**Two-wheel balancing robot chassis with encoder gearmotors**

**Who and why**
- Teachers and hobbyists learning balance control. They have a controller and a cell, and need a rolling base that works out of the box.
- We make small drives and sell them as spares too, so each drive must come off whole with a screwdriver.

**Volume and cost**
- 10,000 chassis a year.
- Factory cost under 6 dollars, tools written off over three years.

**Size and mass**
- At most 120 mm over the wheels, 60 mm fore and aft, 40 mm high without controller.
- At most 50 g bare.
- At least 8 mm clear of the floor.

**Performance**
- Payload 150 g.
- Supply 3.7 to 6 V; customers' drivers give 0.6 A a side.
- On 3.7 V, fully loaded, it catches a 15 degree lean while rolling at 0.3 m/s.
- Wheel position with direction, at least 800 steps a turn.

**Use**
- Indoor floors and carpet, dry winter to damp summer air. Fluff must stay out of the gears.
- 200 hours of balancing, with constant reversals.
- Survives landing on its wheels from 50 mm with full payload.

**Must fit**
- Controller boards with M2 holes on 54 x 44 mm, on 15 mm spacers.
- Leads with six-way ZHR-6 plugs, 1.5 mm pitch, pushed in from above with up to 25 N. Circuits 1 to 6: motor, ground, channel A, channel B, sensor supply (3.3 to 5 V), motor.
- Customers' own wheels with a 3 mm D bore, 2.5 mm over the flat, changed by hand with about 30 N.

**Our shop**
- Presses, lathes, mills, gear cutting, plastics moulding, coil winding, board assembly, and welding of metal and plastics. Regular suppliers for castings, rubber, sintered parts, plating, springs, sheet materials and fasteners.

## Design

**What a lean asks of the wheels**

To catch a lean, the wheels must accelerate the robot under its own weight. With 42 g of chassis and 150 g of payload, 15 degrees needs 0.192 × 9.81 × tan 15° = 0.5 N at the floor. On a 17 mm wheel radius that is at least 0.0043 N m a wheel, and it must still be there at 0.3 m/s, or 168 rpm. A landing from 50 mm is the hard load. I take 55 N on each wheel, an estimate still to be tested.

For the motor I take the N20 frame: 12 mm round, 10 across its flats, 15 long, about 6.5 g. Two 130-size motors at some 17 g each would use 34 of the 50 g. The winding runs 15,000 rpm at 6 V and stalls at 0.0016 N m and 0.5 A, inside the driver's 0.6 A.

**Where two motors go**

The motors lie tail to tail on one axis under a flat plate, their faces at its edges. On top of the plate they would take 10 of the 15 mm under the controller, and leave too little for a header and its plug above them. Underneath, they leave that room free, and the plate's top is only 7 mm above the axle. Both drives are the same unit, one turned half a turn, so there are no handed tools.

The controller's 54 x 44 holes set the plate at 60 x 50, 3 mm beyond the hole centres. It is 2 mm phenolic laminate, about 7 g; 1 mm steel would weigh 19 g and take the chassis past 50 g. Laminate also insulates under the customer's solder joints. In a landing the wheels push up at 48.75 mm from the middle while the payload holds back at 27 mm: 55 × 21.75 = 1,200 N mm. Through window and slots 28.6 mm of width is left, so the stress is 1,200 / (28.6 × 2² / 6) = 63 MPa. At 1.5 mm it would be 112 MPa, too near the laminate's strength. Drilling and routing from sheet needs no tool.

Tyres of 34 mm put the axle at 17 mm, and the lowest point, under the motor clamps, 9.8 mm above the floor.

**Two stages in an 8 mm barrel**

One 6:1 stage gives too few encoder steps, as shown below. Three give 216:1, and at 3.7 V the chassis would creep at 0.08 m/s. Two give 36:1: 257 rpm unloaded at 3.7 V, or 0.46 m/s. Stall torque there is 0.0016 × 3.7/6 × 36 × 0.79 = 0.028 N m, and at 168 rpm a third of it is left, 0.0097 N m against the 0.0043 needed.

A metal spur gearhead would do this too, but it wants cut gears, plates and arbors, and the cost aim speaks against it. I mould a planetary gear instead, at 20,000 gearheads a year. Both stages share one ring of 45 teeth, module 0.2, in the barrel, with suns of 9 and three planets of 18.

At 6 V stall the wheel gets 0.046 N m, so each output pin carries 46 / (3 × 2.7) = 5.7 N. About 1 mm out from the carrier, that bends a 1.4 mm pin to 21 MPa; a 1.1 mm pin would see 43 MPa. The output planets are therefore 2 mm wide on 1.4 mm pins, and the input planets 1.1 wide on 1.1 mm pins. An input planet, with its 1.15 mm bore, won't go on an output pin.

Ring, suns and carriers are nylon, which swells alike in damp air, so the meshes hardly change. The planets are acetal, which runs well on nylon. The stack has 0.4 mm of end float, more than seven moulded lengths can use up at 0.05 each, and a steel shim takes the thrust at the motor end.

**An overhung wheel**

The wheel's middle is 18.75 mm from the motor's face. A 2.99 mm stainless shaft runs in a bronze bush 5 mm long, and the planets centre its inner end. At the bush's mouth a landing bends it to 55 × 5.65 / 2.62 = 119 MPa, and the D section, nearer the load, sees about the same. 303 steel, which yields at 190 MPa or more, takes that.

The ring's roots lie at 9.44 mm in a 12 mm barrel, which leaves less than 1.3 mm of wall: no room for screws along it. So the barrel is welded by ultrasound to a nylon adapter on the motor and to the nose that holds the bush. Four barbs on the adapter hold the barrel while the gears are run and tested, before the weld shuts them in for good. The closed gearhead is also meant to keep grease in and fluff out.

The adapter sits on the motor's boss with two M1.6 screws. These are the tight spot. A landing puts 55 × 18.75 = 1,030 N mm on the joint; over 4.7 mm from the screws to the face's edge that is 110 N a screw, and 49 MPa on the nylon under a 2.4 mm head.

**Gripping a motor that has no feet**

An ABS clamp pulls each can's flat against the plate with two M2 screws from above into trapped lock nuts. Its pocket is 9.7 mm deep for a 10 mm can, and heels 0.3 mm high at the ear tips rest on the plate. Each ear thus bridges from the can to a heel, and its screw, in between, squeezes the can. A landing levers the can over the end of its flat, 0.3 mm inside the plate's edge, and pulls 55 × 19.05 / 6.2 = 170 N on the clamp. A belly 1 mm deep stiffens the clamp's floor.

Pulling off a wheel tries to slide the motor out. A T-key on the clamp sits in a slot of the adapter. If friction gave nothing, its neck of 1.6 x 1.1 mm would see 30 / 1.76 = 17 MPa.

**Counting and plugging in**

A magnet ring on the wheel would need 400 poles for 800 steps, 0.22 mm each on a 28 mm rim. On the motor's rear shaft, 14 poles are enough: 7 cycles × 36 × 4 edges = 1,008 steps. One gear stage would leave 168. Two Hall latches stand 90 degrees apart, 1.75 cycles, which gives the quarter-cycle shift that tells direction.

The latches and the six-way header share a board soldered to the motor's terminals. It stands up through a 30 x 15 window in the plate, and the header's mouth is 6.1 mm above the plate. That leaves 8.9 mm under the controller for the plug's back and the bend of the leads. Nothing on the chassis needs a cable across a joint.

**Wheels**

An ABS centre carries a natural rubber tyre, stretched over a rib on the rim. The bore has the D flat and two crush ribs, which take up the play on the shaft yet should let the wheel be pulled off by hand.

**Putting it together**

Adapter, shim and pinion go on the motor, then the board and the magnet. The nose is welded into the empty barrel, and the output shaft with its carrier, the planets and the sun carrier follow from the motor end. The motor is jogged into mesh, latched, run and welded. Damp nylon foams in a weld, so the pieces stay dry until then. They are conditioned in room air before the bush is pressed in over the shaft. The finished drive goes up under the plate, board first, then clamp, nuts, screws and wheel. Four screws free both drives; the weld shuts in the adapter's screws, so a worn drive is replaced whole, not repaired.

**Against the brief**

- Size: met, 104 mm over the wheels, 50 mm fore and aft, 34 mm high; the stretched tyre adds under 1 mm.
- Mass: met on my estimate of 42 g.
- Floor clearance: met, 9.8 mm when level and 8.6 mm at a 15 degree lean.
- Payload: met by calculation, 150 g. With 0.94 N on each wheel the plate sees 0.94 × 21.75 / 19 = 1.1 MPa.
- The lean at 0.3 m/s on 3.7 V: to be tested. The torque is there, 0.0097 N m against 0.0043, but spinning up the rotors takes some of it, and the wheels have only 0.16 m/s left before their top speed. The catch must be calculated with the rotors' inertia and the payload's height; if speed runs out, the gear ratio must change.
- Driver current: met at stall, 0.5 A on 6 V, but missed in reversals: the model has nothing yet to limit them. A hard reversal at full speed puts nearly 12 V across the winding's 12 ohms and draws nearly twice the stall current. A motor routine in the controller could take the back-EMF from the encoder's speed, 6 V at 7,000 steps a second, and keep reverse voltage and back-EMF together within 6 V. A reversal would then draw no more than 6 / 12 = 0.5 A, and a sixth of the driver's 0.6 A would be left for windings of lower resistance. This stays open until the routine is written and the buyer confirms that customers' controllers can run it; otherwise the encoder board needs a current limiter.
- Steps: met, 1,008 with direction.
- Controller holes, sensor supply, plug circuits and D shaft: met. Channels A and B are open drain and need pull-ups in the controller.
- Landing from 50 mm: to be tested, first at the adapter's screws. Their 49 MPa is about where damp nylon yields, so a steel plate must spread the load under the heads. The clamp's stress and the notches at the plate's window are still to be worked out. I don't expect it to survive a fall from a table.
- Plugging in at 25 N: to be tested. The push goes through two soldered terminals of 1 x 0.3 mm, about 42 MPa in shear; the bending from the header's offset has yet to be added.
- Wheel change at 30 N: to be tested on moulded crush ribs.
- Fluff and 200 hours: to be tested. The gears are closed in, but the encoders are open. Tooth fatigue must be calculated and brush life tested before release.
- Carpet and damp air: not shown. Drag on carpet must be measured and added to the torque sum. Damp changes a mesh by 0.012 mm of its 0.04 mm backlash; the press fits need a test.
- Drives off with a screwdriver: met, once the controller and leads are off.
- Cost: not costed. The moulded gears, the single drive for both sides, the welds and the untooled plate serve it. The parts and eleven moulds must be priced against the 6 dollars.

One weakness has no target: lost motion. At nominal sizes the wheel has (0.04 + 0.05) / 2.7 rad in the output stage and a sixth of that from the input stage, 2.2 degrees in all. With pins and bores at their loose limits it passes 4 degrees. The encoder sits ahead of the gears and can't see it: 2.2 degrees hides 6 steps. That stays open: the buyer must say how much is allowed, and for less, pins and bores must fit closer.

design.py (build123d, millimetres) builds the pieces and their assembly, and ends with product, the parts list, where each made piece names the folder of its shop programs. Its other words: bodies: what moves as one, the first standing still; joins: how the copies of a body hold; joints: a tree, each at 0 in the pose drawn; couples: gears, screws, belts and cables; rolls: how it runs on the floor; cables: drawn only; order: each copy with the way it comes from, and how far; show: about six seconds of the product at work; along: threaded on before the wire is fixed; carries: the load of its use; yearly: how many are made in a year; spec: the ratings, loads, sizes and flows of such a product; drives: what moves each axis; tools: tool points with their payload; balances: it walks, flies, swims or balances; tolerances: datums, sizes and fits that matter, by piece.

FILE: design.py
"""Two-wheel balancing robot chassis with two N20 planetary encoder gearmotors."""
from math import acos, cos, degrees, pi, radians, sin, sqrt, tan

from build123d import *


# The pieces of a drive are built along z, outward, with y up. Names in _Z are stations from the motor's face.

# Plate
PLATE_L, PLATE_W, PLATE_T, PLATE_R = 60, 50, 2, 3
WINDOW_L, WINDOW_W, WINDOW_R = 30, 15, 1
SLOT_L, SLOT_W, SLOT_Y = 15, 1.6, (-22, -12, 12, 22)
CORNER_HOLES = (54, 44)
CLAMP_HOLES = (47, 19)
M2_CLEAR = 2.2

# Motor, N20 frame
MOTOR_D, MOTOR_FLATS, MOTOR_L, MOTOR_EDGE = 12, 10, 15, 0.3
END_CAP_L, END_CAP_STEP = 1.2, 0.2
MOTOR_BOSS_D, MOTOR_BOSS_H = 4, 0.8
MOTOR_TAIL_D, MOTOR_TAIL_H = 5, 0.6
MOTOR_SCREWS, MOTOR_THREAD, MOTOR_THREAD_L, MOTOR_HOLE_L = 9, 1.6, 1.5, 2
MOTOR_SHAFT_D, MOTOR_SHAFT_Z, MOTOR_SHAFT_PLAY = 1, 2.1, 0.03
MOTOR_PITCH, SCREW_PITCH = 0.35, 0.4  # M1.6 and M2 coarse
TERMINAL_PITCH, TERMINAL_W, TERMINAL_T, TERMINAL_L = 8.4, 1, 0.3, 1.9
FIELD_BORE, FIELD_WALL, ROTOR_FLOAT = 7.6, 1.6, 0.05  # bore of the field magnets, and the end walls with their bushes
ARMATURE_D, ARMATURE_L, ARMATURE_Z, ARMATURE_SLOT = 7.2, 8.5, -10.2, 1.2
COMMUTATOR_D = 2.2
MOTOR_RPM, MOTOR_RATED, MOTOR_STALL = 15000, 0.00055, 0.0016  # at 6 V, N m

# Gears: two greased planetary stages of equal ratio in one ring
# The nylon ring, suns and carriers are drawn as conditioned. They swell alike, so from dry to damp a mesh with the acetal planets changes by 0.012
MODULE, PRESSURE_ANGLE, SHIFT = 0.2, 25, 0.25
BACKLASH, PIN_PLAY = 0.04, 0.05  # together 2.2 degrees of lost motion at the wheel; neither closes within the tolerances below
SUN_TEETH, PLANET_TEETH, RING_TEETH, PLANETS = 9, 18, 45, 3
SUN_TIP, SUN_ROOT = 2.24, 1.36  # diameters; the suns' contact ratio is 1.28, and 1.18 with the pins' play taken up
PLANET_TIP, PLANET_ROOT = 3.94, 3.04
RING_TIP, RING_ROOT = 8.54, 9.44
ROOT_R = 0.3 * MODULE
ORBIT = MODULE * (SUN_TEETH + PLANET_TEETH) / 2
STAGE_RATIO = 1 + RING_TEETH / SUN_TEETH
STAGE_EFFICIENCY = 0.89
INPUT_W, INPUT_PIN_D = 1.1, 1.1
OUTPUT_W, OUTPUT_PIN_D = 2, 1.4  # carries the wheel's torque; an input planet won't go on its pins
TOOTH_LEAD, TOOTH_LEAD_L, PIN_LEAD, BORE_LEAD = 0.25, 0.15, 0.1, 0.1  # chamfers: on the teeth's ends, across and along; on pins; in planets
END_RELIEF = 0.1  # keeps the ends of pins and suns clear of the next piece
PLANET_WELL_D, PLANET_WELL_H = 2.6, 0.3  # holds grease, and keeps the gate's stub off the next face
CARRIER_D, CARRIER_T, PINION_WELL_D, PINION_WELL_H = 7.2, 0.8, 2.6, 0.3  # the pinion ends in this well, so it stays in mesh as the stack floats
END_FLOAT = 0.4  # of the whole stack: more than its seven moulded lengths can take, at 0.05 each
FLOAT = END_FLOAT / 5
PINION_HUB_D, PINION_HUB_L, PINION_Z = 2.6, 1.2, 1
PINION_PRESS, MAGNET_PRESS = 0.04, 0.02  # the motor shaft's knurls, which bite into pinion and magnet, are drawn plain
WASHER_BORE, WASHER_D, WASHER_T, WASHER_PRESS = 5, 10, 0.2, 0.06  # DIN 988 shim ring, captive in the adapter

# Barrel and adapter
# The latches hold the gearhead while it is run into mesh and tested; then it is welded home, and the weld carries wheel and torque
# Damp nylon foams in a weld: the nylon pieces stay dry as moulded until both welds are made, and are conditioned in room air after
BARREL_D, BARREL_L, BARREL_EDGE, BARREL_DRAFT = 12, 8, 0.4, 0.5
ADAPTER_D, ADAPTER_T, ADAPTER_PLAY = 11, 2.5, 0.06  # the barrel's four fingers pilot on it, and its notches stop on the lugs
LUG_W, NOTCH_W, NOTCH_R, FINGER_Z, FINGER_LEAD = 4.1, 4.2, 0.2, 0.1, 0.2
WELD_SHEAR, WELD_MOUTH, WELD_DEPTH, FLASH_TRAP = 0.2, 0.1, 0.6, 0.25  # ultrasonic shear joints: the overlap melts into a shut trap
TONGUE_BORE, RING_RIM_D = 10.2, 10  # the adapter's tongue is welded to the outer wall of a groove; the ring's rim inside it stays clear
TONGUE_Z = ADAPTER_T + WELD_MOUTH + WELD_DEPTH
LATCHES, LATCH_ANGLE, LATCH_W, LATCH_Z, LATCH_R = 4, 45, 1.8, 1.1, 0.15  # windows, from LATCH_Z to the fingers' root
BARB_W, BARB_H, BARB_LAND = 1.6, 0.13, 0.15  # the crests are concentric with the bore, and lift the fingers 0.1: under 4 % strain
BARB_Z = LATCH_Z + WELD_MOUTH + WELD_DEPTH  # they latch as the tongue meets its groove
PILOT_D, PILOT_L, ADAPTER_BORE = 4.04, 1, 3.4
ADAPTER_SCREW_L, ADAPTER_HEAD_D, ADAPTER_HEAD_H = 3, 2.4, 0.5
ADAPTER_HOLE, ADAPTER_SINK_D = 1.7, 2.5
ADAPTER_HEAD_Z = ADAPTER_SCREW_L - MOTOR_THREAD_L  # the screws take all of the motor's thread
GATE_WELL_D, GATE_WELL_H, GATE_WELL_AT = 1.6, 0.4, 3.5  # keep the gates' stubs off the motor's face
LEAD_IN, DRAFT = 0.3, 1

# Stations of the gear stack
WASHER_Z = 2.2
WASHER_FACE_Z = WASHER_Z + WASHER_T
INPUT_Z = WASHER_FACE_Z + FLOAT
SUN_CARRIER_Z = INPUT_Z + INPUT_W + FLOAT
OUTPUT_Z = SUN_CARRIER_Z + CARRIER_T + FLOAT
OUTPUT_CARRIER_Z = OUTPUT_Z + OUTPUT_W + FLOAT
NOSE_FLOOR_Z = OUTPUT_CARRIER_Z + CARRIER_T + FLOAT
PINION_L = WASHER_FACE_Z + INPUT_W + END_RELIEF - PINION_Z

# Nose, bush and output shaft
NOSE_D, NOSE_FACE_Z, NOSE_BOSS_D, NOSE_END_Z = 10, 8.4, 6.6, 13.1  # its flange stops on the barrel's face
NOSE_EDGE, NOSE_BLEND = 0.25, 0.5
NOSE_WELD_D, NOSE_WELD_Z = 9.4, BARREL_L - WELD_MOUTH - WELD_DEPTH
LEDGE_D, LEDGE_T, NOSE_ROOM_D = 8.4, 0.2, 7.5  # the barrel's ledge shuts the teeth off from the weld, and pilots the nose's skirt
LEDGE_Z = NOSE_WELD_Z - FLASH_TRAP
RING_END_Z = LEDGE_Z - LEDGE_T
BUSH_BORE, BUSH_D, BUSH_L, BUSH_CHAMFER, BUSH_PRESS = 3, 5, 5, 0.1, 0.08  # pressed in over the shaft after both welds, once the nylon is conditioned
BUSH_Z, BUSH_STOP_D = NOSE_END_Z - BUSH_L, 4.2  # the bush is shut in between this shoulder and the wheel's hub
SHAFT_D, SHAFT_FLAT, SHAFT_END_Z, SHAFT_LEAD = 2.99, 2.5, 20.5, 0.5  # 3 mm D shaft; its chamfer reaches the flat
SPIGOT_D, SPIGOT_L, CARRIER_HUB_D = 2.5, 1.3, 3.9
GATE_FLAT = 3.1  # on the output carrier's rim; keeps the gate's stub off the nose's skirt
SHAFT_L = SHAFT_END_Z - OUTPUT_CARRIER_Z

# Wheel
TYRE_D, TYRE_W, TYRE_CROWN, TYRE_EDGE = 34, 6.5, 0.5, 0.4
GROOVES, GROOVE_W, GROOVE_DEPTH = 72, 0.7, 0.35
RIM_D, RIM_W = 28, 6
RIB_H, RIB_W = 0.8, 2  # keeps the tyre on the rim
TYRE_STRETCH, TYRE_FLARE = 1, 0.6  # the tyre's bore is so much under the rim, between flared lips; it is drawn as moulded, not stretched
WINDOWS, LENS_OUTER_R, LENS_INNER_R, LENS_AT, LENS_TIP_R, LENS_EDGE = 3, 10.5, 11, 15.2, 1.2, 0.5
HUB_D, HUB_Z, TYRE_Z = 7, 13.6, 15.5
WHEEL_Z = TYRE_Z + TYRE_W / 2
BORE_PLAY, CRUSH_W, CRUSH, CRUSH_ANGLE = 0.1, 0.2, 0.1, 60  # two crush ribs press the shaft against the bore's flat
CRUSH_L, CRUSH_RAMP = 3.5, 0.6  # the wheel starts freely, and goes on and off with 30 N
FLAT_Z, FLAT_R = HUB_Z + LEAD_IN, 0.5  # the flat's round run-out stops the wheel; the same round leads the bore's flat in

# Clamp
CLAMP_L, CLAMP_W, CLAMP_FLOOR = 9, 14.8, 1.2
POCKET_W, POCKET_FLARE = 12.1, 3  # the flare, in degrees, leads the can in
CLAMP_GAP, HEEL_L = 0.3, 1.5  # each ear bridges from the can to a heel on the plate, so its screw always squeezes the can
POCKET_H = MOTOR_FLATS - CLAMP_GAP
KEY_NECK_W, KEY_HEAD_W, KEY_HEAD_L, KEY_Z = 1.6, 3.2, 0.9, 0.7  # a T-key in the adapter's lowest lug keeps the gearmotor from sliding
KEY_PLAY = 0.1  # all round, and to the can, so that the screws' squeeze passes it by
BELLY_L, BELLY_W, BELLY_H, BELLY_TAPER = 8, 13, 1, 45  # stiffens the floor against the squeeze and against knocks on the wheel
EAR_T, EAR_R, TRAP_AF, TRAP_H = 4.6, 3.5, 4.1, 1.7
SCREW_D, SCREW_L, SCREW_HEAD_D, SCREW_HEAD_H = 2, 8, 3.5, 1.3  # JIS B 1111, tightened against the ABS ears to 0.04 N m over the lock nut's running torque
NUT_AF, NUT_H, NUT_COLLAR_D, NUT_COLLAR_H, NUT_CHAMFER = 4, 1.6, 3.8, 0.6, 0.25  # ISO 10511

# Encoder
BOARD_W, BOARD_TOP, BOARD_T, BOARD_R = 12, 13.5, 0.8, 0.5  # BOARD_TOP: above the shaft
BOARD_SHAFT_HOLE, TERMINAL_HOLE, LEAD_HOLE, LEAD_TAIL = 2, 1.3, 0.7, 0.3  # leads are trimmed after soldering
BOARD_Z = -MOTOR_L - MOTOR_TAIL_H
MAGNET_D, MAGNET_T, MAGNET_Z, MAGNET_EDGE = 9, 3, -20.7, 0.2
HALL_W, HALL_H, HALL_T, HALL_PITCH, HALL_LEAD = 4, 3, 1.5, 1.27, 0.4  # flat TO-92
HALL_R, HALL_ANGLES, HALL_STAND = 5.7, (45, 135), 0.6  # 90 degrees apart on 14 poles: a quarter cycle
WAYS, WAY_PITCH, WAY_PIN, WAY_PIN_L, WAY_PIN_Z = 6, 1.5, 0.5, 4.5, 1.4  # JST ZH, takes a ZHR-6 plug
HEADER_W, HEADER_H, HEADER_L, HEADER_WALL, HEADER_BACK = 10.5, 3.5, 4.7, 0.5, 1.2
HEADER_SLOT_W, HEADER_SLOT_L, HEADER_SLOT_Z = 0.8, 1.8, 2.4
HEADER_Y, HEADER_SETBACK = 7.7, 0.7  # HEADER_Y: the row of legs

# Places in the chassis
AXLE_Z = TYRE_D / 2
PLATE_Z = AXLE_Z + MOTOR_FLATS / 2
CLAMP_Z = PLATE_Z - CLAMP_GAP

UP = (Align.CENTER, Align.CENTER, Align.MIN)
DOWN = (Align.CENTER, Align.CENTER, Align.MAX)


def slope(angle):
    return tan(radians(angle))


def polar(radius, angle):
    return radius * cos(angle), radius * sin(angle)


def gear_outline(teeth, root, tip, shift, thinning, root_r=ROOT_R):
    """Involute spur teeth, one of them on +x; radial below the base circle."""
    alpha = radians(PRESSURE_ANGLE)
    base = MODULE * teeth / 2 * cos(alpha)
    thickness = MODULE * (pi / 2 + 2 * shift * tan(alpha)) - thinning

    def half(radius):
        roll = acos(min(base / radius, 1))
        return thickness / (MODULE * teeth) + tan(alpha) - alpha - tan(roll) + roll

    foot, top, pitch = max(base, root / 2), tip / 2, 2 * pi / teeth
    flank = (foot, (foot + top) / 2, top)
    with BuildSketch(mode=Mode.PRIVATE) as outline:
        with BuildLine():
            for at in (k * pitch for k in range(teeth)):
                for side in (-1, 1):
                    ThreePointArc(*(polar(r, at + side * half(r)) for r in flank))
                    if foot > root / 2:
                        Line(polar(root / 2, at + side * half(foot)), polar(foot, at + side * half(foot)))
                ThreePointArc(*(polar(top, at + side * half(top)) for side in (-1, 0, 1)))
                ThreePointArc(*(polar(root / 2, at + a) for a in (half(foot), pitch / 2, pitch - half(foot))))
        make_face()
        if root_r:
            fillet([v for v in outline.vertices() if Vector(v).length < root / 2 + 0.001], root_r)
    return outline.sketch


def spur_gear(outline, tip, width, both_ends=False):
    """Stands on z = 0. The teeth are chamfered at the far end, or at both."""
    near = [(tip / 2 - TOOTH_LEAD, 0), (tip / 2 + TOOTH_LEAD, 2 * TOOTH_LEAD_L)] if both_ends else [(tip / 2 + TOOTH_LEAD, 0)]
    with BuildPart(mode=Mode.PRIVATE) as gear:
        extrude(outline, amount=width, dir=(0, 0, 1))
        with BuildSketch(Plane.XZ):
            Polygon((0, 0), *near, (tip / 2 + TOOTH_LEAD, width - 2 * TOOTH_LEAD_L), (tip / 2 - TOOTH_LEAD, width), (0, width), align=None)
        revolve(axis=Axis.Z, mode=Mode.INTERSECT)
    return gear.part


def sun_gear(width):
    """A gap faces each planet."""
    return spur_gear(gear_outline(SUN_TEETH, SUN_ROOT, SUN_TIP, SHIFT, BACKLASH / 2).rotate(Axis.Z, 180 / SUN_TEETH), SUN_TIP, width)


def flat_outline(start, end):
    """What the 3 mm D shaft lacks toward +y, seen along x, between two heights."""
    with BuildSketch(Plane.YZ, mode=Mode.PRIVATE) as outline:
        with Locations((SHAFT_FLAT - SHAFT_D / 2, start)):
            Rectangle(2 * FLAT_R, end - start, align=Align.MIN)
        fillet(outline.vertices().group_by(Axis.X)[0].sort_by(Axis.Y)[0], FLAT_R)
    return outline.sketch


def key_outline(root, play=0):
    """The clamp's T-key from above: x runs outward from the motor's face, and the neck begins at root."""
    ahead = (Align.MIN, Align.CENTER)
    with BuildSketch(mode=Mode.PRIVATE) as outline:
        with Locations((root, 0)):
            Rectangle(KEY_Z - root, KEY_NECK_W + 2 * play, align=ahead)
        with Locations((KEY_Z - play, 0)):
            Rectangle(KEY_HEAD_L + 2 * play, KEY_HEAD_W + 2 * play, align=ahead)
    return outline.sketch


def key_slot(depth):
    """The room for that key, from the motor's lower flat downward."""
    roof = Plane((0, -MOTOR_FLATS / 2, 0), x_dir=(0, 0, 1), z_dir=(0, -1, 0))
    outline = roof * key_outline(0, KEY_PLAY)
    with BuildPart(mode=Mode.PRIVATE) as slot:
        extrude(outline, amount=depth, dir=roof.z_dir)
    return slot.part


def circles(part, radius, z):
    """The round edges of about that radius at height z."""
    return [e for e in part.edges().filter_by(GeomType.CIRCLE) if abs(e.radius - radius) < 0.06 and abs(e.arc_center.Z - z) < 0.01]


def make_plate():
    with BuildPart() as plate:
        with BuildSketch():
            RectangleRounded(PLATE_L, PLATE_W, PLATE_R)
            RectangleRounded(WINDOW_L, WINDOW_W, WINDOW_R, mode=Mode.SUBTRACT)
            with Locations(*((0, y) for y in SLOT_Y)):
                SlotOverall(SLOT_L, SLOT_W, mode=Mode.SUBTRACT)
        extrude(amount=PLATE_T)
        for pattern in (CORNER_HOLES, CLAMP_HOLES):
            with GridLocations(*pattern, 2, 2):
                Hole(M2_CLEAR / 2)
    return plate.part


def pocket_outline():
    """The N20 can's section, open toward the plate."""
    half, axis_z = POCKET_W / 2, MOTOR_FLATS / 2 - POCKET_H
    mouth, floor = half - axis_z * slope(POCKET_FLARE), sqrt(half ** 2 - (MOTOR_FLATS / 2) ** 2)
    with BuildSketch(Plane.YZ, mode=Mode.PRIVATE) as outline:
        with BuildLine():
            Polyline((-half, axis_z), (-mouth, 0), (mouth, 0), (half, axis_z))
            RadiusArc((half, axis_z), (floor, -POCKET_H), half)
            Line((floor, -POCKET_H), (-floor, -POCKET_H))
            RadiusArc((-floor, -POCKET_H), (-half, axis_z), half)
        make_face()
    return outline.sketch


def make_motor_clamp():
    """z = 0 is the ears' face toward the plate; the motor lies along x, and its face looks toward +x."""
    motor_face, bottom = (PLATE_L - CLAMP_HOLES[0]) / 2, -POCKET_H - CLAMP_FLOOR
    pocket, key = pocket_outline(), Pos(motor_face, 0, bottom) * key_outline(-motor_face)
    with BuildPart() as clamp:
        with BuildSketch():
            Rectangle(CLAMP_L, CLAMP_W)
        extrude(amount=bottom)
        draft(clamp.faces().filter_by(Axis.Z, reverse=True), Plane.XY, -DRAFT)
        with BuildSketch(Plane.XY.offset(bottom)):  # belly
            Rectangle(BELLY_L, BELLY_W)
        extrude(amount=-BELLY_H, taper=BELLY_TAPER)
        with BuildSketch():  # ears
            SlotCenterToCenter(CLAMP_HOLES[1], 2 * EAR_R, rotation=90)
        extrude(amount=-EAR_T, taper=DRAFT)
        with BuildSketch():  # heels
            SlotCenterToCenter(CLAMP_HOLES[1], 2 * EAR_R, rotation=90)
            Rectangle(CLAMP_L, CLAMP_HOLES[1] + 2 * (EAR_R - HEEL_L), mode=Mode.SUBTRACT)
        extrude(amount=CLAMP_GAP)
        extrude(pocket, amount=CLAMP_L, both=True, mode=Mode.SUBTRACT)
        extrude(key, amount=CLAMP_FLOOR - KEY_PLAY, dir=(0, 0, 1))
        chamfer(clamp.edges().filter_by_position(Axis.X, motor_face, PLATE_L).group_by(Axis.Z)[-1], KEY_PLAY)
        with GridLocations(0, CLAMP_HOLES[1], 1, 2):
            Hole(M2_CLEAR / 2)
        with BuildSketch(Plane.XY.offset(-EAR_T)):  # nut traps
            with GridLocations(0, CLAMP_HOLES[1], 1, 2):
                RegularPolygon(TRAP_AF / 2, 6, major_radius=False)
        extrude(amount=TRAP_H, mode=Mode.SUBTRACT)
    return clamp.part


def make_motor_adapter():
    rim, crest, seat, bore = ADAPTER_D / 2, ADAPTER_D / 2 + BARB_H, (WASHER_D - WASHER_PRESS) / 2, TONGUE_BORE / 2
    barb_arc, slot = degrees(BARB_W / crest), key_slot(BARREL_D)
    with BuildPart() as adapter:
        with BuildSketch():  # lugs
            Rectangle(BARREL_D, LUG_W)
            Rectangle(LUG_W, BARREL_D)
            Circle(BARREL_D / 2, mode=Mode.INTERSECT)
        extrude(amount=ADAPTER_T)
        chamfer(adapter.edges().filter_by(GeomType.LINE).group_by(Axis.Z)[-1], NOTCH_R)
        Cylinder(rim, TONGUE_Z, align=UP)
        with BuildSketch(Plane.XZ):  # the washer's seat, inside the tongue
            Polygon((0, WASHER_Z), (seat, WASHER_Z), (seat, WASHER_FACE_Z), (bore, ADAPTER_T), (bore, TONGUE_Z - LEAD_IN), (bore + WELD_MOUTH, TONGUE_Z), (0, TONGUE_Z), align=None)
        revolve(axis=Axis.Z, mode=Mode.SUBTRACT)
        for angle in range(LATCH_ANGLE, 360, 360 // LATCHES):  # barbs
            with BuildSketch(Plane.XZ.rotated((0, 0, angle - barb_arc / 2))):
                Polygon((rim - BARB_H, BARB_Z), (crest, BARB_Z), (crest, BARB_Z + BARB_LAND), (rim, ADAPTER_T), (rim - BARB_H, ADAPTER_T), align=None)
            revolve(axis=Axis.Z, revolution_arc=barb_arc)
        with Locations(Rot(180, 0, 0)):  # pilots on the N20 boss
            CounterBoreHole(ADAPTER_BORE / 2, PILOT_D / 2, PILOT_L)
        chamfer(circles(adapter, PILOT_D / 2, 0), LEAD_IN)
        with Locations((0, 0, TONGUE_Z)), GridLocations(MOTOR_SCREWS, 0, 2, 1):
            CounterBoreHole(ADAPTER_HOLE / 2, ADAPTER_SINK_D / 2, TONGUE_Z - ADAPTER_HEAD_Z)
        with Locations((0, 0, ADAPTER_T)):  # the tongue ends square beside the screws
            Box(BARREL_D, ADAPTER_SINK_D, TONGUE_Z, align=UP, mode=Mode.SUBTRACT)
        with GridLocations(0, 2 * GATE_WELL_AT, 1, 2):
            Cylinder(GATE_WELL_D / 2, GATE_WELL_H, align=UP, mode=Mode.SUBTRACT)
        add(slot, mode=Mode.SUBTRACT)
    return adapter.part


def make_ring_barrel():
    """The latch windows lie on x and y; in the drive it is turned by LATCH_ANGLE."""
    outer, bore, wall, rim = BARREL_D / 2, (ADAPTER_D + ADAPTER_PLAY) / 2, (ADAPTER_D - WELD_SHEAR) / 2, RING_RIM_D / 2
    mouth, seat, ledge, groove_z = (NOSE_WELD_D + ADAPTER_PLAY) / 2, (NOSE_WELD_D - WELD_SHEAR) / 2, LEDGE_D / 2, TONGUE_Z + FLASH_TRAP
    ring = gear_outline(RING_TEETH, RING_TIP, RING_ROOT, -SHIFT, -BACKLASH / 2, root_r=0).rotate(Axis.Z, -LATCH_ANGLE)
    with BuildPart() as barrel:
        with BuildSketch(Plane.XZ) as section:
            Polygon((bore + FINGER_LEAD, FINGER_Z), (outer, FINGER_Z), (outer - BARREL_L * slope(BARREL_DRAFT), BARREL_L),
                    (mouth, BARREL_L), (mouth, BARREL_L - WELD_MOUTH), (seat, BARREL_L - WELD_MOUTH), (seat, LEDGE_Z), (ledge, LEDGE_Z),  # for the nose
                    (ledge, ADAPTER_T + TOOTH_LEAD), (RING_TIP / 2 + TOOTH_LEAD, ADAPTER_T),
                    (rim, ADAPTER_T), (rim, groove_z), (wall, groove_z), (wall, ADAPTER_T + WELD_MOUTH), (bore, ADAPTER_T),  # for the adapter
                    (bore, FINGER_Z + 2 * FINGER_LEAD), align=None)
            fillet(section.vertices().group_by(Axis.Y)[-1].sort_by(Axis.X)[-1], BARREL_EDGE)
        revolve(axis=Axis.Z)
        extrude(ring, amount=RING_END_Z, dir=(0, 0, 1), mode=Mode.SUBTRACT)  # ring teeth
        for angle in range(0, 360, 360 // LATCHES):
            with BuildSketch(Plane.YZ.rotated((0, 0, angle + LATCH_ANGLE))):  # notch for a lug
                RectangleRounded(NOTCH_W, 2 * ADAPTER_T, NOTCH_R)
            with BuildSketch(Plane.YZ.rotated((0, 0, angle))), Locations((0, (LATCH_Z + ADAPTER_T) / 2)):  # latch window
                RectangleRounded(LATCH_W, ADAPTER_T - LATCH_Z, LATCH_R)
            extrude(amount=BARREL_D, mode=Mode.SUBTRACT)
    return barrel.part


def make_gearhead_nose():
    rim, boss, seat, stop = NOSE_D / 2, NOSE_BOSS_D / 2, (BUSH_D - BUSH_PRESS) / 2, BUSH_STOP_D / 2
    weld, skirt, room = NOSE_WELD_D / 2, (LEDGE_D - ADAPTER_PLAY) / 2, NOSE_ROOM_D / 2
    root = boss + (NOSE_END_Z - NOSE_FACE_Z) * slope(DRAFT)
    with BuildPart() as nose:
        with BuildSketch(Plane.XZ):
            Polygon((room, RING_END_Z), (skirt, RING_END_Z), (skirt, NOSE_WELD_Z), (weld, NOSE_WELD_Z), (weld, BARREL_L), (rim, BARREL_L), (rim, NOSE_FACE_Z),
                    (root, NOSE_FACE_Z), (boss, NOSE_END_Z), (seat, NOSE_END_Z), (seat, BUSH_Z), (stop, BUSH_Z), (stop, NOSE_FLOOR_Z), (room, NOSE_FLOOR_Z), align=None)
        revolve(axis=Axis.Z)
        fillet(circles(nose, root, NOSE_FACE_Z), NOSE_BLEND)
        fillet(circles(nose, rim, NOSE_FACE_Z), NOSE_EDGE)
        chamfer(circles(nose, seat, NOSE_END_Z), LEAD_IN)
        chamfer(circles(nose, skirt, RING_END_Z) + circles(nose, stop, NOSE_FLOOR_Z), BORE_LEAD)
    return nose.part


def make_pinion():
    teeth = sun_gear(PINION_L)
    with BuildPart() as pinion:
        add(teeth)
        Cylinder(PINION_HUB_D / 2, PINION_HUB_L, align=UP)
        Cylinder((MOTOR_SHAFT_D - PINION_PRESS) / 2, MOTOR_SHAFT_Z - PINION_Z, align=UP, mode=Mode.SUBTRACT)
        chamfer(circles(pinion, MOTOR_SHAFT_D / 2, 0), PIN_LEAD)
    return pinion.part


def planet_gear(width, pin_d):
    """Its well faces the motor."""
    bore = (pin_d + PIN_PLAY) / 2
    teeth = spur_gear(gear_outline(PLANET_TEETH, PLANET_ROOT, PLANET_TIP, -SHIFT, BACKLASH / 2), PLANET_TIP, width, both_ends=True)
    with BuildPart() as planet:
        add(teeth)
        with Locations(Rot(180, 0, 0)):
            CounterBoreHole(bore, PLANET_WELL_D / 2, PLANET_WELL_H)
        with Locations((0, 0, width)):
            CounterSinkHole(bore, bore + BORE_LEAD, counter_sink_angle=90)
    return planet.part


def make_input_planet():
    return planet_gear(INPUT_W, INPUT_PIN_D)


def make_output_planet():
    return planet_gear(OUTPUT_W, OUTPUT_PIN_D)


def carrier_blank(width, pin_d):
    """A disc on z = 0, with the pins for planets of that width toward the motor."""
    with BuildPart(mode=Mode.PRIVATE) as carrier:
        Cylinder(CARRIER_D / 2, CARRIER_T, align=UP)
        with PolarLocations(ORBIT, PLANETS):
            Cylinder(pin_d / 2, width - END_RELIEF, align=DOWN)
        chamfer(carrier.edges().group_by(Axis.Z)[0], PIN_LEAD)
    return carrier.part


def make_sun_carrier():
    blank, teeth = carrier_blank(INPUT_W, INPUT_PIN_D), sun_gear(CARRIER_T + OUTPUT_W - END_RELIEF)
    with BuildPart() as carrier:
        add(blank)
        add(teeth)
        Cylinder(PINION_WELL_D / 2, PINION_WELL_H, align=UP, mode=Mode.SUBTRACT)
    return carrier.part


def make_output_carrier():
    blank = carrier_blank(OUTPUT_W, OUTPUT_PIN_D)
    with BuildPart() as carrier:
        add(blank)
        Cylinder(CARRIER_HUB_D / 2, SPIGOT_L, align=UP)
        Hole(SPIGOT_D / 2)  # the shaft's knurled spigot is moulded in
        split(bisect_by=Plane.YZ.offset(-GATE_FLAT))
    return carrier.part


def make_output_shaft():
    flat = flat_outline(FLAT_Z - OUTPUT_CARRIER_Z, SHAFT_L)
    with BuildPart() as shaft:
        Cylinder(SPIGOT_D / 2, SPIGOT_L, align=UP)
        with Locations((0, 0, SPIGOT_L)):
            Cylinder(SHAFT_D / 2, SHAFT_L - SPIGOT_L, align=UP)
        chamfer(circles(shaft, SHAFT_D / 2, SHAFT_L), SHAFT_LEAD)
        extrude(flat, amount=SHAFT_D, both=True, mode=Mode.SUBTRACT)
    return shaft.part


def make_wheel_centre():
    """z = 0 is the tyre's middle."""
    rim, face, hub, hub_end = RIM_D / 2, RIM_W / 2, HUB_D / 2, HUB_Z - WHEEL_Z
    edge, hub_root = rim - face * slope(DRAFT), hub - (hub_end + face) * slope(DRAFT)
    mouth, crest, grip_z = (SHAFT_D + BORE_PLAY) / 2, (SHAFT_D - CRUSH) / 2, SHAFT_END_Z - SHAFT_LEAD - CRUSH_L - WHEEL_Z
    flat, rib_arc = flat_outline(FLAT_Z - WHEEL_Z, face), degrees(CRUSH_W / crest)
    with BuildPart() as wheel:
        with BuildSketch(Plane.XZ):
            Polygon((0, hub_end), (hub, hub_end), (hub_root, -face), (edge, -face), (rim, -RIB_W / 2), (rim + RIB_H, -RIB_W / 4), (rim + RIB_H, RIB_W / 4),
                    (rim, RIB_W / 2), (edge, face), (0, face), align=None)
        revolve(axis=Axis.Z)
        with BuildSketch(mode=Mode.PRIVATE) as lens:
            with Locations((0, -LENS_AT)):
                Circle(LENS_INNER_R)
            Circle(LENS_OUTER_R, mode=Mode.INTERSECT)
            fillet(lens.vertices(), LENS_TIP_R)
        with BuildSketch(), PolarLocations(0, WINDOWS):
            add(lens.sketch)
        extrude(amount=face, both=True, taper=-DRAFT, mode=Mode.SUBTRACT)
        sides = wheel.faces().filter_by(Plane.XY).sort_by(SortBy.AREA)[-2:]
        fillet([e for side in sides for w in side.inner_wires() if len(w.edges()) > 1 for e in w.edges()], LENS_EDGE)
        Hole(mouth)  # for a 3 mm D shaft
        chamfer(circles(wheel, mouth, hub_end), LEAD_IN)
        extrude(flat, amount=mouth, both=True)
        for side in (-1, 1):  # crush ribs
            with BuildSketch(Plane.XZ.rotated((0, 0, side * CRUSH_ANGLE - 90 - rib_arc / 2))):
                Polygon((mouth + BORE_PLAY, grip_z - 2 * CRUSH_RAMP), (mouth + BORE_PLAY, face), (crest, face), (crest, grip_z), align=None)
            revolve(axis=Axis.Z, revolution_arc=rib_arc)
    return wheel.part


def make_tyre():
    rim, side, crown = (RIM_D - TYRE_STRETCH) / 2, TYRE_W / 2, TYRE_D / 2
    shoulder, lip, seat_z = crown - TYRE_CROWN, RIM_D / 2, RIM_W / 2 - TYRE_FLARE
    with BuildPart() as tyre:
        with BuildSketch(Plane.XZ) as section:
            with BuildLine():
                Polyline((shoulder, side), (lip, side), (lip, RIM_W / 2), (rim, seat_z), (rim, RIB_W / 2), (rim + RIB_H, RIB_W / 4), (rim + RIB_H, -RIB_W / 4),
                         (rim, -RIB_W / 2), (rim, -seat_z), (lip, -RIM_W / 2), (lip, -side), (shoulder, -side))
                ThreePointArc((shoulder, -side), (crown, 0), (shoulder, side))
            make_face()
            fillet(section.vertices().group_by(Axis.X)[-1], TYRE_EDGE)
        revolve(axis=Axis.Z)
        with BuildPart(mode=Mode.PRIVATE) as groove:
            with BuildSketch(Plane.XZ):
                Polygon((crown - GROOVE_DEPTH, 0), (crown + GROOVE_DEPTH, 0), (crown + GROOVE_DEPTH, side + TYRE_EDGE), (shoulder - GROOVE_DEPTH, side + TYRE_EDGE), align=None)
            extrude(amount=GROOVE_W / 2, both=True)
        with PolarLocations(0, GROOVES, 90 / GROOVES):  # two rows, half a pitch apart
            add(groove.part, mode=Mode.SUBTRACT)
        with PolarLocations(0, GROOVES, -90 / GROOVES):
            add(groove.part, rotation=(180, 0, 0), mode=Mode.SUBTRACT)
    return tyre.part


# Where leads pass through the encoder board
WAY_SPOTS = [(((WAYS - 1) / 2 - k) * WAY_PITCH, HEADER_Y) for k in range(WAYS)]  # JST's circuit 1 is on the right, seen from the parts' side with the mouth up
TERMINAL_SPOTS = [(side * TERMINAL_PITCH / 2, 0) for side in (-1, 1)]
HALL_PLACES = [Rot(0, 0, angle - 90) * Pos(0, HALL_R) for angle in HALL_ANGLES]
HALL_SPOTS = [[tuple((place * Pos(k * HALL_PITCH, 0)).position)[:2] for k in (-1, 0, 1)] for place in HALL_PLACES]


def make_encoder_board():
    """The origin lies on the motor's shaft; the parts stand on top, away from the motor."""
    with BuildPart() as board:
        with BuildSketch() as outline:
            Rectangle(BOARD_W, BOARD_TOP, align=(Align.CENTER, Align.MIN))
            fillet(outline.vertices().group_by(Axis.Y)[-1], BOARD_R)
            Circle(BOARD_W / 2)  # round lower end
        extrude(amount=BOARD_T)
        Hole(BOARD_SHAFT_HOLE / 2)
        with Locations(*TERMINAL_SPOTS):
            Hole(TERMINAL_HOLE / 2)
        with Locations(*WAY_SPOTS, *HALL_SPOTS[0], *HALL_SPOTS[1]):
            Hole(LEAD_HOLE / 2)
    return board.part


# Bought parts

def make_header():
    """Stands on z = 0 with its legs on the x axis, and opens toward +y."""
    mouth, front = HEADER_SETBACK + HEADER_L, (Align.CENTER, Align.MAX, Align.CENTER)
    with BuildPart() as header:
        with Locations((0, mouth, HEADER_H / 2)):
            Box(HEADER_W, HEADER_L, HEADER_H, align=front)
            Box(HEADER_W - 2 * HEADER_WALL, HEADER_L - HEADER_BACK, HEADER_H - 2 * HEADER_WALL, align=front, mode=Mode.SUBTRACT)
        with Locations((0, mouth, HEADER_SLOT_Z)):  # keyways for the plug
            Box(HEADER_W, HEADER_SLOT_L, HEADER_SLOT_W, align=front, mode=Mode.SUBTRACT)
        with Locations((0, 0, WAY_PIN_Z)), GridLocations(WAY_PITCH, 0, WAYS, 1):
            Cylinder(WAY_PIN / 2, WAY_PIN_Z + BOARD_T + LEAD_TAIL, align=DOWN)
            with Locations((0, -WAY_PIN / 2, 0)):
                Box(WAY_PIN, WAY_PIN_L, WAY_PIN, align=(Align.CENTER, Align.MIN, Align.MIN))
    return header.part


def make_hall_latch():
    """Its leads enter the board on z = 0; the sensing face looks toward -y."""
    with BuildPart() as latch:
        with BuildSketch(Plane.XY.offset(HALL_STAND)) as body:
            Rectangle(HALL_W, HALL_T)
            chamfer(body.vertices().group_by(Axis.Y)[0], HALL_T / 3)
        extrude(amount=HALL_H)
        with Locations((0, 0, HALL_STAND)), GridLocations(HALL_PITCH, 0, 3, 1):
            Box(HALL_LEAD, HALL_LEAD, HALL_STAND + BOARD_T + LEAD_TAIL, align=DOWN)
    return latch.part


def make_encoder_magnet():
    with BuildPart() as magnet:
        Cylinder(MAGNET_D / 2, MAGNET_T, align=UP)
        fillet(magnet.edges().filter_by(GeomType.CIRCLE), MAGNET_EDGE)
        Hole((MOTOR_SHAFT_D - MAGNET_PRESS) / 2)
    return magnet.part


def make_motor_can():
    with BuildPart() as can:
        for step, length in ((0, MOTOR_L - END_CAP_L), (END_CAP_STEP, MOTOR_L)):  # the can, and its end cap
            with BuildSketch():
                Circle(MOTOR_D / 2 - step)
                Rectangle(MOTOR_D, MOTOR_FLATS - 2 * step, mode=Mode.INTERSECT)
            extrude(amount=-length)
        fillet(can.edges().group_by(Axis.Z)[-1], MOTOR_EDGE)
        Cylinder(MOTOR_BOSS_D / 2, MOTOR_BOSS_H, align=UP)
        with Locations((0, 0, -MOTOR_L)):
            Cylinder(MOTOR_TAIL_D / 2, MOTOR_TAIL_H, align=DOWN)
            with Locations(*TERMINAL_SPOTS):
                Box(TERMINAL_T, TERMINAL_W, TERMINAL_L, align=DOWN)
        with Locations((0, 0, -FIELD_WALL)):
            Cylinder(FIELD_BORE / 2, MOTOR_L - 2 * FIELD_WALL, align=DOWN, mode=Mode.SUBTRACT)
        Hole((MOTOR_SHAFT_D + MOTOR_SHAFT_PLAY) / 2)
        with GridLocations(MOTOR_SCREWS, 0, 2, 1):
            Cylinder(MOTOR_THREAD / 2, MOTOR_HOLE_L, align=DOWN, mode=Mode.SUBTRACT)
    return can.part


def make_motor_rotor():
    with BuildPart() as rotor:
        with BuildSketch(Plane.XY.offset(ARMATURE_Z)):  # three wound poles
            Circle(ARMATURE_D / 2)
            with PolarLocations(ARMATURE_D / 2, 3):
                SlotOverall(ARMATURE_D / 2, ARMATURE_SLOT, mode=Mode.SUBTRACT)
        extrude(amount=ARMATURE_L)
        with Locations((0, 0, ARMATURE_Z)):
            Cylinder(COMMUTATOR_D / 2, ARMATURE_Z + MOTOR_L - FIELD_WALL - ROTOR_FLOAT, align=DOWN)
        with Locations((0, 0, MAGNET_Z)):
            Cylinder(MOTOR_SHAFT_D / 2, MOTOR_SHAFT_Z - MAGNET_Z, align=UP)
    return rotor.part


def make_pan_screw(d, length, head_d, head_h):
    with BuildPart() as screw:
        Cylinder(head_d / 2, head_h, align=UP)
        fillet(screw.edges().group_by(Axis.Z)[-1], 0.6 * head_h)
        Cylinder(d / 2, length, align=DOWN)
        chamfer(screw.edges().group_by(Axis.Z)[0], d / 10)
        for angle in (0, 90):  # cross recess
            with BuildSketch(Plane.XZ.rotated((0, 0, angle))):
                Polygon((-0.55 * d, head_h), (-0.15 * d, head_h - d / 2), (0.15 * d, head_h - d / 2), (0.55 * d, head_h), align=None)
            extrude(amount=d / 8, both=True, mode=Mode.SUBTRACT)
    return screw.part


def make_lock_nut():
    """Bears on z = 0; the collar holds the nylon insert."""
    corner, flat = NUT_AF / sqrt(3), NUT_AF / 2
    with BuildPart() as nut:
        with BuildSketch(Plane.XZ):
            Polygon((SCREW_D / 2, 0), (flat, 0), (corner, NUT_CHAMFER), (corner, NUT_H - NUT_CHAMFER), (flat, NUT_H), (NUT_COLLAR_D / 2, NUT_H),
                    ((NUT_COLLAR_D - NUT_COLLAR_H) / 2, NUT_H + NUT_COLLAR_H), (SCREW_D / 2, NUT_H + NUT_COLLAR_H), align=None)
        revolve(axis=Axis.Z)
        with BuildSketch():
            RegularPolygon(flat, 6, major_radius=False)
        extrude(amount=NUT_H + NUT_COLLAR_H, mode=Mode.INTERSECT)
    return nut.part


def make_output_bush():
    with BuildPart() as bush:
        Cylinder(BUSH_D / 2, BUSH_L, align=UP)
        Hole(BUSH_BORE / 2)
        chamfer(bush.edges().filter_by(GeomType.CIRCLE), BUSH_CHAMFER)
    return bush.part


def make_thrust_washer():
    with BuildPart() as washer:
        Cylinder(WASHER_D / 2, WASHER_T, align=UP)
        Hole(WASHER_BORE / 2)
    return washer.part

# The left drive (copies 1) is the right one (copies 2) turned half a turn about z.
SIDES = {"left": -1, "right": 1}
DRIVES = [Plane((way * PLATE_L / 2, 0, AXLE_Z), x_dir=(0, way, 0), z_dir=(way, 0, 0)).location for way in SIDES.values()]
BOARDS = [drive * Pos(0, 0, BOARD_Z) * Rot(0, 180, 0) for drive in DRIVES]
PIN_PLACES = [drive * Rot(0, 0, 360 / PLANETS * k) * Pos(ORBIT, 0) for drive in DRIVES for k in range(PLANETS)]
CLAMP_SPOTS = [(way * CLAMP_HOLES[0] / 2, side * CLAMP_HOLES[1] / 2) for way in SIDES.values() for side in (-1, 1)]

if __name__ == "__main__":
    clamp, screw, nut = make_motor_clamp(), make_pan_screw(SCREW_D, SCREW_L, SCREW_HEAD_D, SCREW_HEAD_H), make_lock_nut()
    can, rotor, adapter, pinion = make_motor_can(), make_motor_rotor(), make_motor_adapter(), make_pinion()
    adapter_screw = make_pan_screw(MOTOR_THREAD, ADAPTER_SCREW_L, ADAPTER_HEAD_D, ADAPTER_HEAD_H)
    barrel, nose, bush, washer = make_ring_barrel(), make_gearhead_nose(), make_output_bush(), make_thrust_washer()
    input_planet, output_planet = make_input_planet(), make_output_planet()
    sun_carrier, output_carrier, shaft = make_sun_carrier(), make_output_carrier(), make_output_shaft()
    board, header, hall, magnet = make_encoder_board(), make_header(), make_hall_latch(), make_encoder_magnet()
    wheel, tyre = make_wheel_centre(), make_tyre()
    assembly = Compound(children=[
        Pos(0, 0, PLATE_Z) * make_plate(),  # Plate-1
        *[Rot(0, 0, 90 - way * 90) * Pos(CLAMP_HOLES[0] / 2, 0, CLAMP_Z) * clamp for way in SIDES.values()],  # Motor clamp
        *[Pos(x, y, PLATE_Z + PLATE_T) * screw for x, y in CLAMP_SPOTS],  # Clamp screw
        *[Pos(x, y, CLAMP_Z - EAR_T + TRAP_H) * Rot(180, 0, 0) * nut for x, y in CLAMP_SPOTS],  # Lock nut
        *[drive * can for drive in DRIVES],  # Motor can
        *[drive * rotor for drive in DRIVES],  # Motor rotor
        *[drive * adapter for drive in DRIVES],  # Motor adapter
        *[drive * Pos(side * MOTOR_SCREWS / 2, 0, ADAPTER_HEAD_Z) * adapter_screw for drive in DRIVES for side in (-1, 1)],  # Adapter screw
        *[drive * Pos(0, 0, PINION_Z) * pinion for drive in DRIVES],  # Pinion
        *[drive * Pos(0, 0, WASHER_Z) * washer for drive in DRIVES],  # Thrust washer
        *[drive * Rot(0, 0, LATCH_ANGLE) * barrel for drive in DRIVES],  # Ring barrel
        *[place * Pos(0, 0, INPUT_Z) * input_planet for place in PIN_PLACES],  # Input planet
        *[place * Pos(0, 0, OUTPUT_Z) * output_planet for place in PIN_PLACES],  # Output planet
        *[drive * Pos(0, 0, SUN_CARRIER_Z) * sun_carrier for drive in DRIVES],  # Sun carrier
        *[drive * Pos(0, 0, OUTPUT_CARRIER_Z) * output_carrier for drive in DRIVES],  # Output carrier
        *[drive * Pos(0, 0, OUTPUT_CARRIER_Z) * shaft for drive in DRIVES],  # Output shaft
        *[drive * nose for drive in DRIVES],  # Gearhead nose
        *[drive * Pos(0, 0, BUSH_Z) * bush for drive in DRIVES],  # Output bush
        *[drive * Pos(0, 0, WHEEL_Z) * wheel for drive in DRIVES],  # Wheel centre
        *[drive * Pos(0, 0, WHEEL_Z) * tyre for drive in DRIVES],  # Tyre
        *[place * board for place in BOARDS],  # Encoder board
        *[place * Pos(0, HEADER_Y, BOARD_T) * header for place in BOARDS],  # Header
        *[place * spot * Pos(0, 0, BOARD_T) * hall for place in BOARDS for spot in HALL_PLACES],  # Hall latch
        *[drive * Pos(0, 0, MAGNET_Z) * magnet for drive in DRIVES],  # Encoder magnet
    ])

PAYLOAD_KG = 0.15  # the user's controller and cell
PLUG_PUSH = 25  # newtons to mate a six-way ZH plug
WHEEL_PULL, WHEEL_KNOCK = 30, 55  # newtons on a wheel: to pull it off, and as the loaded chassis lands from 50 mm
RATIO = STAGE_RATIO ** 2
RATED, PEAK = (round(torque * RATIO * STAGE_EFFICIENCY ** 2, 3) for torque in (MOTOR_RATED, MOTOR_STALL))
MOTOR = "brushed DC motor N20, 6 V, 15000 rpm, 0.5 A stalled, two knurled shaft ends"
GEAR_BAND, RING_BAND, LENGTH_BAND = 0.035, 0.045, 0.05  # either way, as conditioned
FIT_TIGHTER, FIT_LOOSER = 0.02, 0.045  # each pin, and each planet's bore
CLOSE_SIZES = [  # a point on each round face, and how far its diameter may lie under and over
    ("Gearhead nose", [(BUSH_D - BUSH_PRESS) / 2, 0, BUSH_Z + BUSH_L / 2], BUSH_PRESS / 2, BUSH_PRESS / 2),
    ("Wheel centre", [*polar((SHAFT_D - CRUSH) / 2, radians(CRUSH_ANGLE - 90)), 0], CRUSH / 2, CRUSH / 2),
    ("Pinion", [(MOTOR_SHAFT_D - PINION_PRESS) / 2, 0, PINION_HUB_L / 2], GEAR_BAND, GEAR_BAND),
    ("Pinion", [-SUN_TIP / 2, 0, PINION_L - INPUT_W / 2], GEAR_BAND, GEAR_BAND),
    ("Input planet", [(INPUT_PIN_D + PIN_PLAY) / 2, 0, INPUT_W / 2], FIT_TIGHTER, FIT_LOOSER),
    ("Input planet", [PLANET_TIP / 2, 0, INPUT_W / 2], GEAR_BAND, GEAR_BAND),
    ("Output planet", [(OUTPUT_PIN_D + PIN_PLAY) / 2, 0, OUTPUT_W / 2], FIT_TIGHTER, FIT_LOOSER),
    ("Output planet", [PLANET_TIP / 2, 0, OUTPUT_W / 2], GEAR_BAND, GEAR_BAND),
    ("Sun carrier", [ORBIT + INPUT_PIN_D / 2, 0, -INPUT_W / 2], FIT_LOOSER, FIT_TIGHTER),
    ("Sun carrier", [-SUN_TIP / 2, 0, CARRIER_T + OUTPUT_W / 2], GEAR_BAND, GEAR_BAND),
    ("Output carrier", [ORBIT + OUTPUT_PIN_D / 2, 0, -OUTPUT_W / 2], FIT_LOOSER, FIT_TIGHTER),
    ("Ring barrel", [*polar(RING_TIP / 2, radians(180 / RING_TEETH - LATCH_ANGLE)), OUTPUT_Z], RING_BAND, RING_BAND),
]
STACK_FACES = [  # the lengths that set the end float: a point on the face that each piece stands on, and on its other one
    ("Motor adapter", [0, (ADAPTER_D + BARREL_D) / 4, ADAPTER_T], [0, GATE_WELL_AT, WASHER_Z]),
    ("Ring barrel", [*polar((ADAPTER_D + BARREL_D) / 4, radians(LATCH_ANGLE)), ADAPTER_T], [(NOSE_D + NOSE_WELD_D) / 4, 0, BARREL_L]),
    ("Gearhead nose", [(NOSE_D + NOSE_WELD_D) / 4, 0, BARREL_L], [ORBIT, 0, NOSE_FLOOR_Z]),
    ("Input planet", [PLANET_ROOT / 2, 0, 0], [PLANET_ROOT / 2, 0, INPUT_W]),
    ("Output planet", [PLANET_ROOT / 2, 0, 0], [PLANET_ROOT / 2, 0, OUTPUT_W]),
    *((name, [-ORBIT, 0, 0], [-ORBIT, 0, CARRIER_T]) for name in ("Sun carrier", "Output carrier")),
]
tolerances = {name: {"datums": [seat], "features": [{"at": face, "place": LENGTH_BAND}]} for name, seat, face in STACK_FACES}
for name, at, under, over in CLOSE_SIZES:
    tolerances.setdefault(name, {"features": []})["features"].append({"at": at, "size": [-under, over]})
bodies, joins, joints, couples, drives, loads, order = {"frame": ["Plate-1"]}, [], [], [], [], [], [{"put": ["Plate-1"]}]
for n, (side, way) in enumerate(SIDES.items(), 1):
    out, inward, axle = [way, 0, 0], [-way, 0, 0], {"type": "hinge", "on": "frame", "axis": [-1, 0, 0]}
    wheel_joint, carrier_joint, rotor_joint = f"{side} wheel", f"{side} sun carrier", f"{side} rotor"
    halls, adapter_screws, clamp_screws, nuts = ([f"{name}-{2 * n - k}" for k in (1, 0)] for name in ("Hall latch", "Adapter screw", "Clamp screw", "Lock nut"))
    first, second = ([f"{name}-{PLANETS * (n - 1) + k + 1}" for k in range(PLANETS)] for name in ("Input planet", "Output planet"))

    bodies[wheel_joint] = [f"Output shaft-{n}", f"Output carrier-{n}", f"Wheel centre-{n}", f"Tyre-{n}"]
    bodies[carrier_joint] = [f"Sun carrier-{n}"]
    bodies[rotor_joint] = [f"Motor rotor-{n}", f"Pinion-{n}", f"Encoder magnet-{n}"]
    for name, z in ((wheel_joint, BUSH_Z + BUSH_L / 2), (carrier_joint, SUN_CARRIER_Z), (rotor_joint, -MOTOR_L / 2)):
        joints.append({**axle, "name": name, "moves": name, "at": [way * (PLATE_L / 2 + z), 0, AXLE_Z]})
    for planets, z, carrier, sun, sun_copy in ((second, OUTPUT_Z + OUTPUT_W / 2, wheel_joint, carrier_joint, f"Sun carrier-{n}"),
                                               (first, INPUT_Z + INPUT_W / 2, carrier_joint, rotor_joint, f"Pinion-{n}")):
        for copy in planets:
            kind, number = copy.lower().split("-")
            name, centre = f"{kind} {number}", PIN_PLACES[int(number) - 1] * Pos(0, 0, z)
            bodies[name] = [copy]
            joints.append({**axle, "name": name, "on": carrier, "moves": name, "at": list(centre.position)})
            couples.append({"follows": name, "drive": carrier, "ratio": -RING_TEETH / PLANET_TEETH, "between": [copy, f"Ring barrel-{n}"], "planet": True})
        couples.append({"follows": sun, "drive": carrier, "ratio": STAGE_RATIO, "between": [sun_copy, planets[0]], "planet": True})
    drives.append({"joint": wheel_joint, "by": [f"Motor can-{n}", f"Motor rotor-{n}"], "rated": RATED, "peak": PEAK, "speed": 6 * MOTOR_RPM / RATIO})  # speed: unloaded
    loads += [{"joint": wheel_joint, "newton_metres": PEAK}, {"on": f"Header-{n}", "newtons": PLUG_PUSH, "way": [0, 0, -1]},
              {"on": f"Wheel centre-{n}", "newtons": WHEEL_PULL, "way": out}, {"on": f"Wheel centre-{n}", "newtons": WHEEL_KNOCK, "way": [0, 0, 1]}]

    # The clamp's screws squeeze the can against the plate; that grip is left to the screws and has no join of its own
    joins += [
        [f"Ring barrel-{n}", f"Motor adapter-{n}", "snap"],
        [f"Ring barrel-{n}", f"Motor adapter-{n}", "weld"],  # ultrasonic: the horn on the barrel's face, the nest behind the lugs and round the can
        [f"Gearhead nose-{n}", f"Ring barrel-{n}", "weld"],  # ultrasonic, while the barrel is empty
        [f"Thrust washer-{n}", f"Motor adapter-{n}", "press"],
        [f"Output bush-{n}", f"Gearhead nose-{n}", "press"],
        [f"Output carrier-{n}", f"Output shaft-{n}", "overmould"],
        [f"Wheel centre-{n}", f"Output shaft-{n}", "press"],
        [f"Tyre-{n}", f"Wheel centre-{n}", "press"],  # stretched over the rim's rib
        [f"Pinion-{n}", f"Motor rotor-{n}", "press"],
        [f"Encoder magnet-{n}", f"Motor rotor-{n}", "press"],
        *([copy, f"Encoder board-{n}", "solder"] for copy in (f"Motor can-{n}", f"Header-{n}", *halls)),
    ]
    order += [
        {"group": f"{side} encoder", "steps": [
            {"put": [f"Encoder board-{n}"]},
            {"put": [f"Header-{n}", *halls], "from": inward, "travel": 8}]},
        {"group": f"{side} output", "steps": [
            {"put": [f"Output shaft-{n}"]},
            {"put": [f"Output carrier-{n}"], "in_place": "poured"}]},  # injection-moulded round the shaft
        {"group": f"{side} gearhead", "steps": [
            {"put": [f"Gearhead nose-{n}"]},
            {"put": [f"Ring barrel-{n}"], "from": inward, "travel": 8},
            {"put": [f"@{side} output"], "from": inward, "travel": 25},
            {"put": second, "from": inward, "travel": 10},
            {"put": [f"Sun carrier-{n}"], "from": inward, "travel": 10},
            {"put": first, "from": inward, "travel": 8}]},
        {"group": f"{side} gearmotor", "steps": [
            {"put": [f"Motor can-{n}", f"Motor rotor-{n}"]},
            {"put": [f"Motor adapter-{n}"], "from": out, "travel": 6},
            {"put": adapter_screws, "from": out, "travel": 6},
            {"put": [f"Thrust washer-{n}"], "from": out, "travel": 6},
            {"put": [f"Pinion-{n}"], "from": out, "travel": 6},
            {"put": [f"@{side} encoder"], "from": inward, "travel": 10},
            {"put": [f"Encoder magnet-{n}"], "from": inward, "travel": 8},
            {"put": [f"@{side} gearhead"], "from": out, "travel": 10},
            {"put": [f"Output bush-{n}"], "from": out, "travel": 14}]},
        {"put": [f"@{side} gearmotor"], "from": [0, 0, -1], "travel": 20},
        {"put": [f"Motor clamp-{n}"], "from": [0, 0, -1], "travel": 15},
        {"put": nuts, "from": [0, 0, -1], "travel": 12},
        {"put": clamp_screws, "from": [0, 0, 1], "travel": 12},
        {"group": f"{side} wheel", "steps": [
            {"put": [f"Wheel centre-{n}"]},
            {"put": [f"Tyre-{n}"], "from": out, "travel": 10}]},
        {"put": [f"@{side} wheel"], "from": out, "travel": 12},
    ]

product = {
    "name": "Two-wheel balancing robot chassis with encoder gearmotors",
    "yearly": 10000,
    "pieces": {
        "Plate": {"folder": "plate", "material": "phenolic laminate", "finish": "#232326 plastic"},
        "Motor clamp": {"folder": "motor_clamp", "material": "ABS", "finish": "#f1efe6 plastic"},
        "Motor adapter": {"folder": "motor_adapter", "material": "PA6", "finish": "#f4f2ee plastic"},
        "Ring barrel": {"folder": "ring_barrel", "material": "PA6", "finish": "#161618 plastic"},
        "Gearhead nose": {"folder": "gearhead_nose", "material": "PA6", "finish": "#efeadb plastic"},
        "Pinion": {"folder": "pinion", "material": "PA6", "finish": "#efeadb plastic"},
        "Input planet": {"folder": "input_planet", "material": "acetal (POM)", "finish": "#f4f2ee plastic"},
        "Output planet": {"folder": "output_planet", "material": "acetal (POM)", "finish": "#f4f2ee plastic"},
        "Sun carrier": {"folder": "sun_carrier", "material": "PA6", "finish": "#efeadb plastic"},
        "Output carrier": {"folder": "output_carrier", "material": "PA6", "finish": "#efeadb plastic"},
        "Output shaft": {"folder": "output_shaft", "material": "stainless steel 303", "finish": "stainless steel"},
        "Wheel centre": {"folder": "wheel_centre", "material": "ABS", "finish": "#f5f0ee plastic"},
        "Tyre": {"folder": "tyre", "material": "rubber NR", "finish": "black rubber"},
        "Encoder board": {"folder": "encoder_board", "material": "FR4", "finish": "#eef0f0 plastic"},
        "Motor can": {"bought": MOTOR, "material": "steel", "finish": "zinc steel", "grams": 4.8,
                      "threads": [{"male": False, "d": MOTOR_THREAD, "pitch": MOTOR_PITCH, "from": [x, 0, 0], "to": [x, 0, -MOTOR_THREAD_L]} for x in (-MOTOR_SCREWS / 2, MOTOR_SCREWS / 2)]},
        "Motor rotor": {"bought": MOTOR, "material": "steel", "finish": "steel", "grams": 1.7},
        "Encoder magnet": {"bought": "encoder magnet 9 x 1 x 3, 14 poles, bonded ferrite", "material": "ferrite", "finish": "#38383c plastic", "grams": 0.7},
        "Hall latch": {"bought": "Hall sensor DRV5013, latch, flat TO-92, 2.5 to 38 V", "material": "epoxy", "finish": "black plastic", "grams": 0.1},
        "Header": {"bought": "connector JST S6B-ZR, 6 ways, 1.5 mm pitch, 1 A", "material": "PA6", "finish": "#efe4c8 plastic", "grams": 0.25},  # PA66 with tinned brass pins
        "Output bush": {"bought": "sintered bronze bush 3 x 5 x 5", "material": "sintered bronze", "finish": "bronze", "grams": 0.41},
        "Thrust washer": {"bought": "shim ring 5 x 10 x 0.2, steel, DIN 988", "material": "steel", "finish": "steel", "grams": 0.09},
        "Clamp screw": {"bought": "pan head screw JIS B 1111 M2x8, cross recess", "material": "steel", "finish": "nickel", "grams": 0.25,
                        "threads": [{"male": True, "d": SCREW_D, "pitch": SCREW_PITCH, "from": [0, 0, 0], "to": [0, 0, -SCREW_L]}]},
        "Adapter screw": {"bought": "miniature pan head screw JCIS 10-70 M1.6x3, cross recess, thread lock patch", "material": "steel", "finish": "nickel", "grams": 0.06,
                          "threads": [{"male": True, "d": MOTOR_THREAD, "pitch": MOTOR_PITCH, "from": [0, 0, 0], "to": [0, 0, -ADAPTER_SCREW_L]}]},
        "Lock nut": {"bought": "ISO10511 M2"},
    },
    "bodies": bodies,
    "joins": joins,
    "joints": joints,
    "couples": couples,
    "drives": drives,
    "tools": [{"on": "Plate-1", "at": [0, 0, PLATE_Z + PLATE_T], "payload_kg": PAYLOAD_KG}],
    "rolls": {"along": [0, 1, 0], "wheels": [["left wheel", "Tyre-1"], ["right wheel", "Tyre-2"]]},
    "balances": True,  # the body pitches freely about the axle; the user's controller keeps it level by the wheels
    # Electrics. The chassis is sold without cables, cell, driver or switch: each circuit ends at its header.
    #   Motor rail, 3.7 to 6 V, 0.5 A stalled, from one H-bridge of the user's controller for each side:
    #     header pins 1 and 6 (1 A each), the board's tracks, the motor's two soldered terminals.
    #   Sensor rail, 3.3 to 5 V, 10 mA, from the controller: pins 5 (plus) and 2 (ground) to both Hall latches.
    #   Channels A and B, open drain with 10 k pull-ups: pins 3 and 4 to the controller's counter inputs.
    "cables": [],
    "carries": [{"on": ["Plate-1"], "newtons": round(9.81 * PAYLOAD_KG, 1)}],
    "tolerances": tolerances,
    "order": order,
    "show": [{"move": {"roll": 70}, "seconds": 1.8}, {"move": {"roll": -70}, "seconds": 2.6}, {"move": {"roll": 0}, "seconds": 1.6}],
    "spec": {"grams": 42, "volts": 6, "size": [PLATE_L + 2 * (TYRE_Z + TYRE_W), PLATE_W, TYRE_D], "loads": loads},
}
